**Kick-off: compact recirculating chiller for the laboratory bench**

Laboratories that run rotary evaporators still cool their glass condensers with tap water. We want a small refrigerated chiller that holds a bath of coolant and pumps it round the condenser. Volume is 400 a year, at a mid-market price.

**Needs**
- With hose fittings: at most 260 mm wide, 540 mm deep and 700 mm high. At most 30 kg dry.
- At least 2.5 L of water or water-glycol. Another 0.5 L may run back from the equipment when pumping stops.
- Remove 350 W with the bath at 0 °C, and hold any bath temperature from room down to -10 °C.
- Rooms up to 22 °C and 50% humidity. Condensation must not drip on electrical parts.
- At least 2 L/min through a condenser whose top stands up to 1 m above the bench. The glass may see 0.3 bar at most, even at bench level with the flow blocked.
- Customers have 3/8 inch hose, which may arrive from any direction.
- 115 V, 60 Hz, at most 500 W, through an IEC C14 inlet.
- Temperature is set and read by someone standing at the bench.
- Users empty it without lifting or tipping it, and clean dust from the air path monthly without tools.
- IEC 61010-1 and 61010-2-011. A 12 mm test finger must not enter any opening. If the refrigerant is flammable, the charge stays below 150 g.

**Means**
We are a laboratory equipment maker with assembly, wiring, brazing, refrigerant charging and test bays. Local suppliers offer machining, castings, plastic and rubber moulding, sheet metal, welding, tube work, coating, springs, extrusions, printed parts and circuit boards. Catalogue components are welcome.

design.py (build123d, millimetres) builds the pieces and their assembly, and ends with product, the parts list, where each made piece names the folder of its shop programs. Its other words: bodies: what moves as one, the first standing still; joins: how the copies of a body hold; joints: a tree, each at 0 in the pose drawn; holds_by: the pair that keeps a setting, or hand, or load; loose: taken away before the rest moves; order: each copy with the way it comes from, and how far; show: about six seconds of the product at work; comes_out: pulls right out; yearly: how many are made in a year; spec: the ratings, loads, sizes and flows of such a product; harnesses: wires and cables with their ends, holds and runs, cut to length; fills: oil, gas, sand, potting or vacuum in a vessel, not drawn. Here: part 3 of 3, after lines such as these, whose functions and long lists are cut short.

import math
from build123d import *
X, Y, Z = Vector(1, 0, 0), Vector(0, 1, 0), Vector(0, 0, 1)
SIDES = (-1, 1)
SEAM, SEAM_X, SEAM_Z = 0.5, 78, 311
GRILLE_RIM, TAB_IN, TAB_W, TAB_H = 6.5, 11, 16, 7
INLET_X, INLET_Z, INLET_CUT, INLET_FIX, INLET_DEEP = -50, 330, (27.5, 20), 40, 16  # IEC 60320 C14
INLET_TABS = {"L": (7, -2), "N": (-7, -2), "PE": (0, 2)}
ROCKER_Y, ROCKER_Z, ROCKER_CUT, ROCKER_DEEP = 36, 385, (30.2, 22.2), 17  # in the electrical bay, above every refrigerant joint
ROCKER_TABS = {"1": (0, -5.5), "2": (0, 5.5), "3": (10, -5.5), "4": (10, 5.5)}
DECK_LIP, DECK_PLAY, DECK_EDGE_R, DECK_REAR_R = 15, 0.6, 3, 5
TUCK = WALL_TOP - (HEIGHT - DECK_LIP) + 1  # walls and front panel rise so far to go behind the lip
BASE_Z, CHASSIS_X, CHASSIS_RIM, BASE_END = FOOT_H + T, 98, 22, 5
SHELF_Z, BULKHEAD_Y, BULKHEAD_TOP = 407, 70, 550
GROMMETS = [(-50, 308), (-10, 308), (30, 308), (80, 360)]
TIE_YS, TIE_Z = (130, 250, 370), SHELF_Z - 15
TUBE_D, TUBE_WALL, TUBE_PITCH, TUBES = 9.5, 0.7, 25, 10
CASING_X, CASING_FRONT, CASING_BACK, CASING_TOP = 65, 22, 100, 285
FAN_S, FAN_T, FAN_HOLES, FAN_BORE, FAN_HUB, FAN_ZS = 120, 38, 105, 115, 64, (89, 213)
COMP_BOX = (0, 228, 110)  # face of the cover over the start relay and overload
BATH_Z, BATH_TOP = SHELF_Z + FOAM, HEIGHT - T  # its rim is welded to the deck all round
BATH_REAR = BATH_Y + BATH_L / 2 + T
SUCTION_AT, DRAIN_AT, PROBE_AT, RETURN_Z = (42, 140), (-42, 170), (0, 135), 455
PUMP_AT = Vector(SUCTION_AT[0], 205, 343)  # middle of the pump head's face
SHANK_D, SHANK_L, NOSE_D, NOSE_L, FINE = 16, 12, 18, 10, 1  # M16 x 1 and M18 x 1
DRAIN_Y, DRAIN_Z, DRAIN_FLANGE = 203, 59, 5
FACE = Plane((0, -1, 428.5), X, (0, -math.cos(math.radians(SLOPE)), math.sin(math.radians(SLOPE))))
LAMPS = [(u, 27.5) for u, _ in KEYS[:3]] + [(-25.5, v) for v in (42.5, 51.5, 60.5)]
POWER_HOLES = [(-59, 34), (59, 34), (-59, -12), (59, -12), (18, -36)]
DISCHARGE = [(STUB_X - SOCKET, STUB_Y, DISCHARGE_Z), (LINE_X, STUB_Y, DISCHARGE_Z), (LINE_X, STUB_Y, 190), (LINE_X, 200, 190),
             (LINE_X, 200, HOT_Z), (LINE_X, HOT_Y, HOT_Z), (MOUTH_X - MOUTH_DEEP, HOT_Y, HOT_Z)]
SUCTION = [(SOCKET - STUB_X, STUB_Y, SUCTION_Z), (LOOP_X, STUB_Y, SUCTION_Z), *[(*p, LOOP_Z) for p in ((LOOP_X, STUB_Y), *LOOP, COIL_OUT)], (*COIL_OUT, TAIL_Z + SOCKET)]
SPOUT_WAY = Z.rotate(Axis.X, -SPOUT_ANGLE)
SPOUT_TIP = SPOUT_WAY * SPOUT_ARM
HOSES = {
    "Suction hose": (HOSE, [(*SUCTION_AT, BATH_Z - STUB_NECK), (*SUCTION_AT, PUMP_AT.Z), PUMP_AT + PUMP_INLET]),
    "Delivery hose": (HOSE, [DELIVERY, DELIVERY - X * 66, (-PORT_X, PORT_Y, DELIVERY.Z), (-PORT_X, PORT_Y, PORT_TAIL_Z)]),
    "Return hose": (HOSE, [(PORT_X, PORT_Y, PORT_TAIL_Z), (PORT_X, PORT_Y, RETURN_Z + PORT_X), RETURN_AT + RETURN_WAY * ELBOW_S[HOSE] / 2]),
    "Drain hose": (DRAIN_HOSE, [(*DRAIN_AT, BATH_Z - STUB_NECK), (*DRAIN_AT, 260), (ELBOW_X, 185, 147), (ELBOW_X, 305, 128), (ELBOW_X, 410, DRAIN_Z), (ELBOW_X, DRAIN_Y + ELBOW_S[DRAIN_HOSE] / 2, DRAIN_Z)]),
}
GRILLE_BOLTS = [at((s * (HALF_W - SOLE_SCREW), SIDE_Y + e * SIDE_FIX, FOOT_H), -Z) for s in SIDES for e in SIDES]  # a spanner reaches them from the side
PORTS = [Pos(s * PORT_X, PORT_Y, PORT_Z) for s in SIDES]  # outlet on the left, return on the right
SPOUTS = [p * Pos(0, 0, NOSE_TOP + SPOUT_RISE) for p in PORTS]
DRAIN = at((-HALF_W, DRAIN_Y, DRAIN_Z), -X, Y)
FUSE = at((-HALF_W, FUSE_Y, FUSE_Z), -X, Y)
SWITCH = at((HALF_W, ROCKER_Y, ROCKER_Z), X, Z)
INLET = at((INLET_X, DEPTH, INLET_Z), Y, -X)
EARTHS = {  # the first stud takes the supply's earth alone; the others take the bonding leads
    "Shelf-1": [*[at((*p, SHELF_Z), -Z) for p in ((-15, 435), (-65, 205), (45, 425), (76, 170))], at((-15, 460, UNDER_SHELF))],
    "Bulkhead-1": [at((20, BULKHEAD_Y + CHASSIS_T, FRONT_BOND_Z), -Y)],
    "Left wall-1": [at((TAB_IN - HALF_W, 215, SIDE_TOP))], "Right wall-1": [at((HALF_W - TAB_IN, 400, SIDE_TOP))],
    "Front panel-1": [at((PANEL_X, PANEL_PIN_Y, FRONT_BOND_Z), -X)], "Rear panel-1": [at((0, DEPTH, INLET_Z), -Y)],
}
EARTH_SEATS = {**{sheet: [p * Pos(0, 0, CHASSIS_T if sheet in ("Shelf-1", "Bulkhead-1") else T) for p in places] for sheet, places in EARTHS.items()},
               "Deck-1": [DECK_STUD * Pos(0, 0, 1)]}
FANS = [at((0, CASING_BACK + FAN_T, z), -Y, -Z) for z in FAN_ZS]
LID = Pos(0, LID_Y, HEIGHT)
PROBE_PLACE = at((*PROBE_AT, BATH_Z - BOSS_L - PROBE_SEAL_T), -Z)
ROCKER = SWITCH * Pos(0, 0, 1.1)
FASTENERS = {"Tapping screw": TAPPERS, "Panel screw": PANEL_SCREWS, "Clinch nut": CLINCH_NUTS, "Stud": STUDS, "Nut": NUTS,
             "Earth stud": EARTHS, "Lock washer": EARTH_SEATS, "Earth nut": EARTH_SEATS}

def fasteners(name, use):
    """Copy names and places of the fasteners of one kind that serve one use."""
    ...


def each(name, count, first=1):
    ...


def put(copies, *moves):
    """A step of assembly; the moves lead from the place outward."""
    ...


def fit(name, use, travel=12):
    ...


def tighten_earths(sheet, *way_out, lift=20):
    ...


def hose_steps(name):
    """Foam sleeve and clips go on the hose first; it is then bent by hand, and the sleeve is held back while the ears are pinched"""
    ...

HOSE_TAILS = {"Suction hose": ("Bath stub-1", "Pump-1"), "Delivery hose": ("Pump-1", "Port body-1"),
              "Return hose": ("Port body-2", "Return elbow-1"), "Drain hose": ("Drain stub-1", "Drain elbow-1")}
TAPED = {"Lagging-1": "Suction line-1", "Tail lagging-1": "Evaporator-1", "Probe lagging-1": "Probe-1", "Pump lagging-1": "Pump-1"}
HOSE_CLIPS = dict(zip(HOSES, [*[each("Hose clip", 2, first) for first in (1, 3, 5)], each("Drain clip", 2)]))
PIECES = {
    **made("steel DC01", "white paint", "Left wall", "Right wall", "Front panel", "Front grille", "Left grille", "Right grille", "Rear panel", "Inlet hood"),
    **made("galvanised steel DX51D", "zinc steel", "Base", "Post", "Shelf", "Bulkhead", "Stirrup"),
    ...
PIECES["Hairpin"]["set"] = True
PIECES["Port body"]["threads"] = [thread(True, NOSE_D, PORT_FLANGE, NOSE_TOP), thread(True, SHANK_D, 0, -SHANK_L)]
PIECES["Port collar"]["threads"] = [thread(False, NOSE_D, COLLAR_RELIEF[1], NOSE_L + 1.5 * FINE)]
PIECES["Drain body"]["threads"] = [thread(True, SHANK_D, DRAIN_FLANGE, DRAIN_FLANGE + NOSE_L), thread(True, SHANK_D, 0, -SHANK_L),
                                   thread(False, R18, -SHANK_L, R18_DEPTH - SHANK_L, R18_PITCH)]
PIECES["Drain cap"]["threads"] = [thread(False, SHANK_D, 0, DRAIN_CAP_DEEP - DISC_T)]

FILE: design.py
JOINS = [
    # Self-clinching parts: the sheet flows into their knurls
    *[[copy, sheet, "press"] for name in ("Clinch nut", "Stud", "Earth stud") for sheet in FASTENERS[name] for copy, _ in fasteners(name, sheet)],
    *[[copy, "Base-1", "press"] for copy in each("Base nut", 8)],
    *[[copy, "Bulkhead-1", "press"] for copy in each("Standoff", len(POWER_HOLES))],
    ["Deck earth stud-1", "Deck-1", "weld"], ["Cap seal-1", "Drain cap-1", "snap"],
    *[[f"Mount bolt-{n}", f"Base nut-{n + 4}", "glue"] for n in range(1, 5)],  # threadlocker
    # The hairpins are expanded from inside into the fins and tube plates
    *[[copy, plate, "crimp"] for copy in each("Hairpin", TUBES) for plate in ("Fin pack-1", "Condenser casing-1")],
    # Every refrigerant joint is torch brazed under nitrogen, with silver alloy at the stainless coil; none is soft soldered
    *[[f"Return bend-{n}", f"Hairpin-{n + k}", "solder"] for n in range(1, TUBES) for k in (0, 1)],
    *[[a, b, "solder"] for chain in [[f"Hairpin-{TUBES}", "Liquid line-1", "Drier-1", "Capillary-1", "Reducer-1", "Evaporator-1",
                                      "Suction line-1", "Compressor-1", "Discharge line-1", "Hairpin-1"]] for a, b in zip(chain, chain[1:])],
    ["Capillary-1", "Suction line-1", "solder"],  # soft soldered along the loop
    ["Drier clip-1", "Drier-1", "clamp"], ["Hank pad-1", "Base-1", "glue"],
    *[[copy, other, "tie"] for copy in each("Hank tie", 2) for other in ("Capillary-1", "Base-1")],
    # The bath is TIG welded, and to the deck against a copper chill; the deck is polished afterwards
    *[[copy, "Bath floor-1", "weld"] for copy in ("Bath wall-1", "Bath stub-1", "Drain stub-1", "Probe boss-1", "Evaporator-1")],
    ["Probe boss-2", "Bath wall-1", "weld"], ["Deck-1", "Bath wall-1", "weld"],
    *[[copy, other, how] for copy in each("Magnet", 2) for other, how in (("Base-1", "glue"), ("Front grille-1", "magnet"))],
    ["Mains switch-1", "Right wall-1", "snap"], ["Switch boot-1", "Right wall-1", "glue"], ["Inlet hood-1", "Rear panel-1", "weld"],
    ["Foam floor-1", "Shelf-1", "glue"], ["Foam floor-1", "Bath floor-1", "glue"],
    ["Front jacket-1", "Bath wall-1", "glue"], ["Rear jacket-1", "Bath wall-1", "glue"],
    *[[tape, copy, "linked"] for tape, copy in TAPED.items()], ["Face film-1", "Bezel-1", "glue"],
    *[[copy, "Condenser casing-1", "glue"] for copy in each("Air seal", 2)],
    *[[f"{name}-1", other, "clamp"] for name in HOSES for other in (*HOSE_TAILS[name], *HOSE_CLIPS[name])],
    *[[copy, "Display board-1", "solder"] for copy in ("Display-1", *each("Lamp", len(LAMPS)))],
    *[[copy, "Bulkhead-1", "snap"] for copy in each("Grommet", len(GROMMETS))],
    *[[copy, "Compressor-1", "snap"] for copy in each("Compressor grommet", 4)],
]

ORDER = [
    {"group": "bath", "steps": [
        {"put": ["Bath floor-1"]}, put(["Bath stub-1", "Drain stub-1", "Probe boss-1"], -10 * Z), put("Bath wall-1", 20 * Z), put("Probe boss-2", 10 * Y),
        put("Evaporator-1", 240 * Z), put("Reducer-1", -15 * Z), put("Deck-1", 40 * Z), put("Deck earth stud-1", -20 * Z),
        put("Front jacket-1", -30 * Y, -DECK_LIP * Z, -140 * Y), put("Rear jacket-1", 30 * Y, -DECK_LIP * Z, 170 * Y),
        put("Return elbow-1", 20 * Y), put("Probe washer-1", -20 * Z), put("Probe-1", -50 * Z)]},
    {"group": "condenser", "steps": [
        {"put": ["Condenser casing-1"]}, *fit("Clinch nut", "Condenser casing-1"), *fit("Stud", "Condenser casing-1", -12), put("Fin pack-1", -80 * Y),
        put(each("Hairpin", TUBES), -160 * X), put(each("Return bend", TUBES - 1), 20 * X), put("Liquid line-1", 20 * X), put("Drier-1", 20 * Y)]},
    {"group": "compressor", "steps": [{"put": ["Compressor-1"]}, put(each("Compressor grommet", 4), -15 * Z)]},
    {"put": ["Base-1"]}, put(each("Base nut", 4), 30 * Z), put(each("Base nut", 4, 5), -10 * Z), *fit("Clinch nut", "Base-1"), put(each("Magnet", 2), -10 * Y),
    put("@condenser", 40 * Z), *fit("Tapping screw", "casing"), put("@compressor", 40 * Z),
    *[put(each(name, 2, first), 32 * Z, s * 60 * X) for name in ("Mount sleeve", "Mount washer", "Mount bolt") for s, first in zip(SIDES, (1, 3))],
    put("Discharge line-1", 50 * X), put("Suction line-1", -100 * X), put("Capillary-1", 10 * Y, 25 * Z, -30 * Y, 300 * Z),
    {"group": "bulkhead", "steps": [
        {"put": ["Bulkhead-1"]}, *fit("Earth stud", "Bulkhead-1", -12), put(each("Standoff", len(POWER_HOLES)), 15 * Y), put(each("Grommet", len(GROMMETS)), -10 * Y)]},
    put("@bulkhead", 20 * Z), *fit("Nut", "bulkhead"),
    put(each("Post", 2), 30 * Z), *fit("Tapping screw", "post foot"),
    {"group": "shelf", "steps": [{"put": ["Shelf-1"]}, *fit("Stud", "Shelf-1", -12), *fit("Earth stud", "Shelf-1", -12), put("Foam floor-1", 10 * Z)]},
    put("@shelf", 180 * Z), *fit("Tapping screw", "post head"), *fit("Tapping screw", "shelf"),
    put("@bath", 240 * Z),  # the last joints are then brazed, and the circuit is leak tested, evacuated and charged
    {"put": ["Drier clip-1"], "in_place": "opened"}, put("Panel screw-1", 45 * Z, 100 * X),
    put("Hank pad-1", -40 * X, -40 * Y, 30 * Z, -120 * X), {"put": each("Hank tie", 2), "in_place": "tied"},
    *[put([f"Fan frame-{n}", f"Fan rotor-{n}"], 5 * Y, 15 * Z, -200 * X) for n in (1, 2)],
    *[put(each(name, 8), 47 * Y, 15 * Z, -200 * X) for name in ("Fan washer", "Fan screw")], put("Air seal-1", -30 * Y), put("Air seal-2", -30 * Y),
    # The suction hose goes on the pump at the bench, and rises on to its stub as the pump does on to its studs
    {"group": "pump", "steps": [{"put": ["Pump-1"]}, *hose_steps("Suction hose")]},
    put("@pump", -25 * Z, 150 * X), *[put(copy, -110 * Z, 200 * X) for copy, _ in fasteners("Nut", "pump")],
    # The short return hose goes on its elbow first, and its port is pushed down through deck and nut into it
    *hose_steps("Return hose"), put(each("Rubber washer", 2), 10 * Z), put(each("Port nut", 2), 30 * Y, -20 * Z, 60 * Y), put(each("Port body", 2), 40 * Z),
    *hose_steps("Delivery hose"), *[{"put": [tape], "in_place": "wound"} for tape in TAPED],
    put("Power board-1", -60 * Y), put(each("Board screw", len(POWER_HOLES)), -10 * Y),
    *tighten_earths("Shelf-1", 300 * Y, lift=100), *tighten_earths("Bulkhead-1"), *tighten_earths("Deck-1"),
    {"group": "left wall", "steps": [
        {"put": ["Left wall-1"]}, *fit("Clinch nut", "Left wall-1"), *fit("Stud", "Left wall-1", -12), *fit("Earth stud", "Left wall-1", -12),
        put("Fuse holder-1", -40 * X), put("Fuse nut-1", 40 * X)]},
    {"group": "right wall", "steps": [
        {"put": ["Right wall-1"]}, *fit("Clinch nut", "Right wall-1"), *fit("Stud", "Right wall-1", -12), *fit("Earth stud", "Right wall-1", -12),
        put(["Mains switch-1", "Mains rocker-1"], 40 * X), put("Switch boot-1", 20 * X)]},
    put("@left wall", -TUCK * Z, -60 * X), put("@right wall", -TUCK * Z, 60 * X), *fit("Tapping screw", "walls"), *fit("Panel screw", "deck"),
    *tighten_earths("Left wall-1", 25 * X, 280 * Y), *tighten_earths("Right wall-1", -25 * X, 100 * Y),
    *[put([f"Foot-{n}", f"Foot stud-{n}"], -25 * Z) for n in range(1, 5)],
    {"group": "display", "steps": [{"put": ["Display board-1"]}, put(["Display-1", *each("Lamp", len(LAMPS))], 15 * FACE.z_dir)]},
    {"group": "front", "steps": [
        {"put": ["Front panel-1"]}, *fit("Earth stud", "Front panel-1", -12), put("Bezel-1", -60 * Y), put("Face film-1", 50 * FACE.z_dir), put("Keypad-1", -20 * FACE.z_dir),
        put("@display", -20 * FACE.z_dir), put("Stirrup-1", -50 * FACE.z_dir), put(each("Bezel screw", 2) + each("Stirrup screw", 2), -12 * FACE.z_dir),
        *tighten_earths("Front panel-1")]},  # its earth lead and two plugs go on while it is held before the bay
    put("@front", -TUCK * Z, -70 * Y), *fit("Tapping screw", "sill"),
    {"group": "rear", "steps": [
        {"put": ["Rear panel-1"]}, put("Inlet hood-1", 20 * Y), *fit("Earth stud", "Rear panel-1", -12), put("Mains inlet-1", 40 * Y),
        put(each("Inlet screw", 2), 12 * Y), put(each("Inlet nut", 2), -40 * Y)]},
    put("@rear", 45 * Y), *tighten_earths("Rear panel-1", 20 * X, -80 * Y - 60 * Z, 130 * X), *fit("Panel screw", "rear"), *fit("Tapping screw", "rear"),
    {"group": "drain", "steps": [
        {"put": ["Left grille-1"]}, put("Drain body-1", -20 * X), put("Drain washer-1", 20 * X), put("Port nut-3", 20 * X), put("Drain elbow-1", 20 * X)]},
    put("@drain", -8 * Z, -50 * X), *hose_steps("Drain hose"),
    put("Right grille-1", -8 * Z, 50 * X), put(each("Grille bolt", len(GRILLE_BOLTS)), -10 * Z),
    {**put("Front grille-1", -8 * Z, -50 * Y), "turn": {"at": [0, TAB_IN, SEAM_Z], "axis": X, "angle": -2}},
    put(each("Spout O-ring", 2), 10 * Z),
    *[step for n in (1, 2) for step in (
        {"group": f"spout {n}", "steps": [{"put": [f"Spout-{n}"]}, {"put": [f"Port collar-{n}"], "along": f"Spout-{n}"}]}, put(f"@spout {n}", 20 * Z))],
    {"group": "cap", "steps": [{"put": ["Drain cap-1"]}, put("Cap seal-1", 15 * X)]}, put("@cap", -15 * X),
    {"group": "lid", "steps": [{"put": ["Lid-1"]}, put("Handle-1", 10 * Z), put("Lid pad-1", -10 * Z), put(each("Handle screw", 2), -15 * Z)]},
    put("@lid", 20 * Z),
]


def terminal(ref):
    return {"board": "Power board-1", "ref": ref, "out": -Z}


def earth_ring(sheet, out, n=0):
    seat, stud = EARTH_SEATS[sheet][n], fasteners("Earth stud", sheet)[n][0] if sheet in EARTHS else "Deck earth stud-1"
    return {"on": stud, "by": "ring M4", "at": seat.position, "out": out, "row": seat.z_axis.direction}


def bond(name, stud, panels, runs):
    """Earth leads from a chassis stud to touchable panels; the grilles are earthed by their bare soles and toes, the fans by toothed washers."""
    return {"name": name, "after": WIRED, "ends": {"stud": stud, **panels}, "runs": runs, "wires": [["PE", "stud.1", f"{end}.1", "AWG18 green-yellow"] for end in panels]}


def inlet_tab(name):
    return {"on": "Mains inlet-1", "by": "spade 4.8", "at": (INLET * Pos(*INLET_TABS[name], -INLET_DEEP - 1)).position, "out": -Y}


def leads(copy, point, out, row=X):
    return {"on": copy, "by": "lead", "at": point, "out": out, "row": row, "pitch": 3}


def pad(point, along=Y, copy="Condenser casing-1"):
    return {"by": "tape", "on": copy, "at": point, "along": along}


def through(n):
    """From the electrical bay through a grommet."""
    x, z = GROMMETS[n - 1]
    return [[x, BULKHEAD_Y + dy, z] for dy in (-5, 7)]


SPOUT_MOUTHS = [p.position + SPOUT_TIP - SPOUT_WAY * 2 for p in SPOUTS]
SWITCH_TABS = {pin: (SWITCH * Pos(*p, -ROCKER_DEEP - 1)).position for pin, p in ROCKER_TABS.items()}
WIRED = "Board screw-1"
HARNESSES = [
    {"name": "Mains", "after": WIRED,
     "ends": {"inlet": {**inlet_tab("L"), "at": (inlet_tab("L")["at"] + inlet_tab("N")["at"]) / 2, "row": X, "pitch": 14},
              "fuse": {"on": "Fuse holder-1", "by": "spade 4.8", "at": (FUSE * Pos(0, 0, -29)).position, "out": X, "row": Z, "pitch": 7, "after": "@right wall"},
              "switch": {"on": "Mains switch-1", "by": "spade 6.3", "at": (SWITCH_TABS["1"] + SWITCH_TABS["4"]) / 2, "out": -X, "pins": SWITCH_TABS, "after": "Foot-1"},
              "board": terminal("J1")},
     "holds": {"fork": {"at": [-50, 54, 322], "along": Z}, "split": {"at": [-45, 32, 365], "along": Z},
               **{f"tie{n}": {"tie": "Shelf-1", "at": [5 - CHASSIS_X, y, TIE_Z - 4], "along": Y} for n, y in enumerate(TIE_YS, 1)}},
     "runs": [["board", 21, "fork", 150, *through(1), [-75, 100, 350], "tie1", 125, "tie2", 125, "tie3", 160, [-80, 400, 340], "inlet"],
              ["fork", 50, "split", 90, [-42, 36, 415], "fuse"], ["split", 130, [0, 30, 385], "switch"]],
     "wires": [[net, a, b, f"AWG18 {'white' if net[0] == 'N' else 'black'}", 4.4] for net, a, b in (
         ("L_INLET", "inlet.1", "fuse.2"), ("L_IN", "fuse.1", "switch.1"), ("L", "switch.3", "board.1"), ("N_INLET", "inlet.2", "switch.2"), ("N", "switch.4", "board.2"))]},
    {"name": "Earth", "after": WIRED,
     "ends": {"inlet": inlet_tab("PE"), "stud": earth_ring("Shelf-1", -Y)},
     "runs": [["inlet", 160, [-30, 405, 325], [-10, 390, 375], "stud"]], "wires": [["PE", "inlet.1", "stud.1", "AWG18 green-yellow"]]},
    {"name": "Compressor", "after": WIRED,
     "ends": {"board": terminal("J2"), "motor": leads("Compressor-1", COMP_BOX, -Y),
              "stud": earth_ring("Shelf-1", -Y, 1), "wall": {**earth_ring("Left wall-1", -Y), "after": "@left wall"}},
     "holds": {"pad": pad([-18, 92, CASING_TOP + 3]), "fork": {"at": [-15, 195, 240], "along": Z}, "bond": {"at": [-68, 180, 355], "along": Z}},
     "runs": [["board", 85, *through(2), "pad", 140, [-18, 160, 288], "fork", 155, "motor"], ["stud", 60, "bond", 140, [-50, 198, 300], "fork"], ["bond", 85, "wall"]],
     "wires": [["L_COOL", "board.1", "motor.1", "AWG18 red", 3.4], ["N", "board.2", "motor.2", "AWG18 white", 3.4],
               *[["PE", "stud.1", pin, "AWG18 green-yellow"] for pin in ("motor.3", "wall.1")]]},
    bond("Rear bond", earth_ring("Shelf-1", -Y, 2), {"wall": {**earth_ring("Right wall-1", -X), "after": "@right wall"}, "panel": {**earth_ring("Rear panel-1", X), "after": "@rear"}},
         [["stud", 150, [50, 385, 350], "wall"], ["stud", 200, [30, 395, 370], [45, 450, 335], "panel"]]),
    bond("Deck bond", earth_ring("Shelf-1", -X, 4), {"deck": earth_ring("Deck-1", -X)}, [["stud", 175, [-50, 455, 480], "deck"]]),
    bond("Front bond", earth_ring("Bulkhead-1", -X), {"panel": {**earth_ring("Front panel-1", Y), "after": "@front"}}, [["stud", 180, [-20, 55, 532], [50, 48, 535], "panel"]]),
    {"name": "Fans", "after": WIRED,
     "ends": {"board": terminal("J3"), **{f"fan{n}": leads(f"Fan frame-{n}", (p * Pos(0, -FAN_S / 2, 2.5)).position, -p.y_axis.direction, Z) for n, p in enumerate(FANS, 1)}},
     "holds": {"pad": pad([-2, 92, CASING_TOP + 3]), "side": pad([-66, CASING_BACK + 3, 150], Z), "fork": {"at": [-78, 135, 245], "along": Z}},
     "runs": [["board", 85, *through(2), "pad", 130, [-20, 122, 278], [-65, 130, 278], "fork", 42, "fan2"], ["fork", 105, "side", 95, "fan1"]],
     "wires": [[net, f"board.{pin}", f"fan{n}.{pin}", "AWG22 black", 0.25] for n in (1, 2) for pin, net in enumerate(("L_FAN", "N"), 1)]},
    {"name": "Pump", "after": WIRED,
     "ends": {"board": terminal("J4"), "motor": leads("Pump-1", PUMP_AT + (0, 55, -35), -Z), "stud": earth_ring("Shelf-1", -Y, 3)},
     "holds": {"pad": pad([30, 92, CASING_TOP + 3]), "fork": {"at": [50, 170, 285], "along": Y}},
     "runs": [["board", 85, *through(3), "pad", 85, "fork", 110, [44, 235, 280], "motor"], ["stud", 155, [75, 135, 340], "fork"]],
     "wires": [["L_PUMP", "board.1", "motor.1", "AWG20 brown", 0.4], ["N", "board.2", "motor.2", "AWG20 white", 0.4], ["PE", "stud.1", "motor.3", "AWG18 green-yellow"]]},
    {"name": "Panel link", "after": WIRED,
     "ends": {"power": {"board": "Power board-1", "ref": "J5"}, "panel": {"board": "Display board-1", "ref": "J1"}}, "runs": [["power", 140, [40, 20, 410], [55, 50, 440], "panel"]],
     "wires": [[net, f"power.{pin}", f"panel.{pin}", f"AWG24 {colour}", 0.05]
               for pin, (net, colour) in enumerate({"+5V": "red", "GND": "black", "COOL": "blue", "PUMP": "yellow"}.items(), 1)]},
    {"name": "Probe", "after": WIRED,
     "ends": {"panel": {"board": "Display board-1", "ref": "J2"}, "probe": leads("Probe-1", (PROBE_PLACE * Pos(0, 0, 45)).position, -Z)},
     "holds": {"pad": pad([30, BULKHEAD_Y - 2, 465], X, "Bulkhead-1")},
     "runs": [["panel", 140, [-25, 55, 490], "pad", 275, [78, 60, 430], *through(4), [25, 105, 335], "probe"]],
     "wires": [["PT", "panel.1", "probe.1", "AWG24 red PTFE", 0.002], ["GND", "panel.2", "probe.2", "AWG24 white PTFE", 0.002]]},
]

product = {
    "name": "Compact recirculating chiller",
    "yearly": 400,
    "pieces": PIECES,
    "bodies": {"cabinet": ["Base-1"], "lid": ["Lid-1", "Lid pad-1", "Handle-1", *each("Handle screw", 2)],
               "outlet spout": ["Spout-1"], "return spout": ["Spout-2"], "drain cap": ["Drain cap-1", "Cap seal-1"],
               "lower fan": ["Fan rotor-1"], "upper fan": ["Fan rotor-2"], "mains switch": ["Mains rocker-1"]},
    "joins": JOINS,
    # The six keys sink 0.6 on their webs and have no joints
    "joints": [
        {"name": "lid", "type": "slide", "on": "cabinet", "moves": "lid", "at": LID.position, "axis": Z, "range": [0, 60], "loose": True},
        *[{"name": name, "type": "hinge", "on": "cabinet", "moves": name, "at": p.position, "axis": Z, "holds_by": [f"Spout O-ring-{n}", f"Spout-{n}"]}
          for n, name, p in zip((1, 2), ("outlet spout", "return spout"), PORTS)],
        {"name": "drain cap", "type": "screw", "on": "cabinet", "moves": "drain cap", "at": DRAIN.position, "axis": -X, "pitch": FINE, "range": [0, 3600], "comes_out": True},
        *[{"name": name, "type": "hinge", "on": "cabinet", "moves": name, "at": p.position, "axis": -Y} for name, p in zip(("lower fan", "upper fan"), FANS)],
        {"name": "mains switch", "type": "hinge", "on": "cabinet", "moves": "mains switch", "at": ROCKER.position, "axis": ROCKER.y_axis.direction, "range": [0, 18],
         "holds_by": ["Mains switch-1", "Mains rocker-1"]},
    ],
    "order": ORDER,
    "harnesses": HARNESSES,
    "spec": {"size": [238, 508, 628], "grams": 27000, "volts": 115, "watts": 500, "range_c": [-15, 25], "bar": 0.2, "meets": ["water", "glycol"],
             "wetted": [*[f"{name}-1" for name in ("Bath floor", "Bath wall", "Drain stub", "Bath stub", "Probe", "Probe washer", "Evaporator", "Pump",
                                                   "Drain elbow", "Return elbow", "Drain body", "Cap seal", *HOSES)],
                        *[copy for name in ("Probe boss", "Port body", "Spout O-ring", "Spout") for copy in each(name, 2)]],
             "mates": [*[[copy, "hose barb 3/8"] for copy in each("Spout", 2)],
                       ["Probe boss-1", "G1/4"], ["Drain body-1", "M16x1"], ["Mains inlet-1", "IEC C14"]],
             "loads": [{"in": "Hairpin-1", "bar": 25}, {"in": "Evaporator-1", "bar": 15}],
             "flows": [{"of": "water", "bar": 0.2, "in": [*SUCTION_AT, BATH_Z - 5], "out": SPOUT_MOUTHS[0], "bore": 6},
                       {"of": "water", "bar": 0.2, "in": SPOUT_MOUTHS[1], "out": [0, BATH_REAR + 5, RETURN_Z], "bore": 6},
                       {"of": "water", "bar": 0.05, "in": [*DRAIN_AT, BATH_Z - 5], "out": (DRAIN * Pos(0, 0, DRAIN_FLANGE + NOSE_L - 2)).position, "bore": 4.5},
                       {"of": "R290", "bar": 25, "in": Vector(DISCHARGE[0]) + X, "out": Vector(SUCTION[0]) - X, "bore": 0.9}]},
    "fills": [{"in": "Bath floor-1", "of": "water", "litres": 3},  # half glycol below 10 C
              {"in": "Evaporator-1", "of": "refrigerant", "litres": 0.135}],  # 70 g of R290, as liquid
    "show": [{"move": {"lid": 60}, "seconds": 1}, {"move": {"lid": 0}, "seconds": 0.8},
             {"move": {"outlet spout": 90, "return spout": -90}, "seconds": 1.2}, {"move": {"mains switch": 18}, "seconds": 0.3},
             {"light": True, "seconds": 0.7}, {"move": {"lower fan": 1440, "upper fan": 1440}, "seconds": 2, "steady": True}],
}
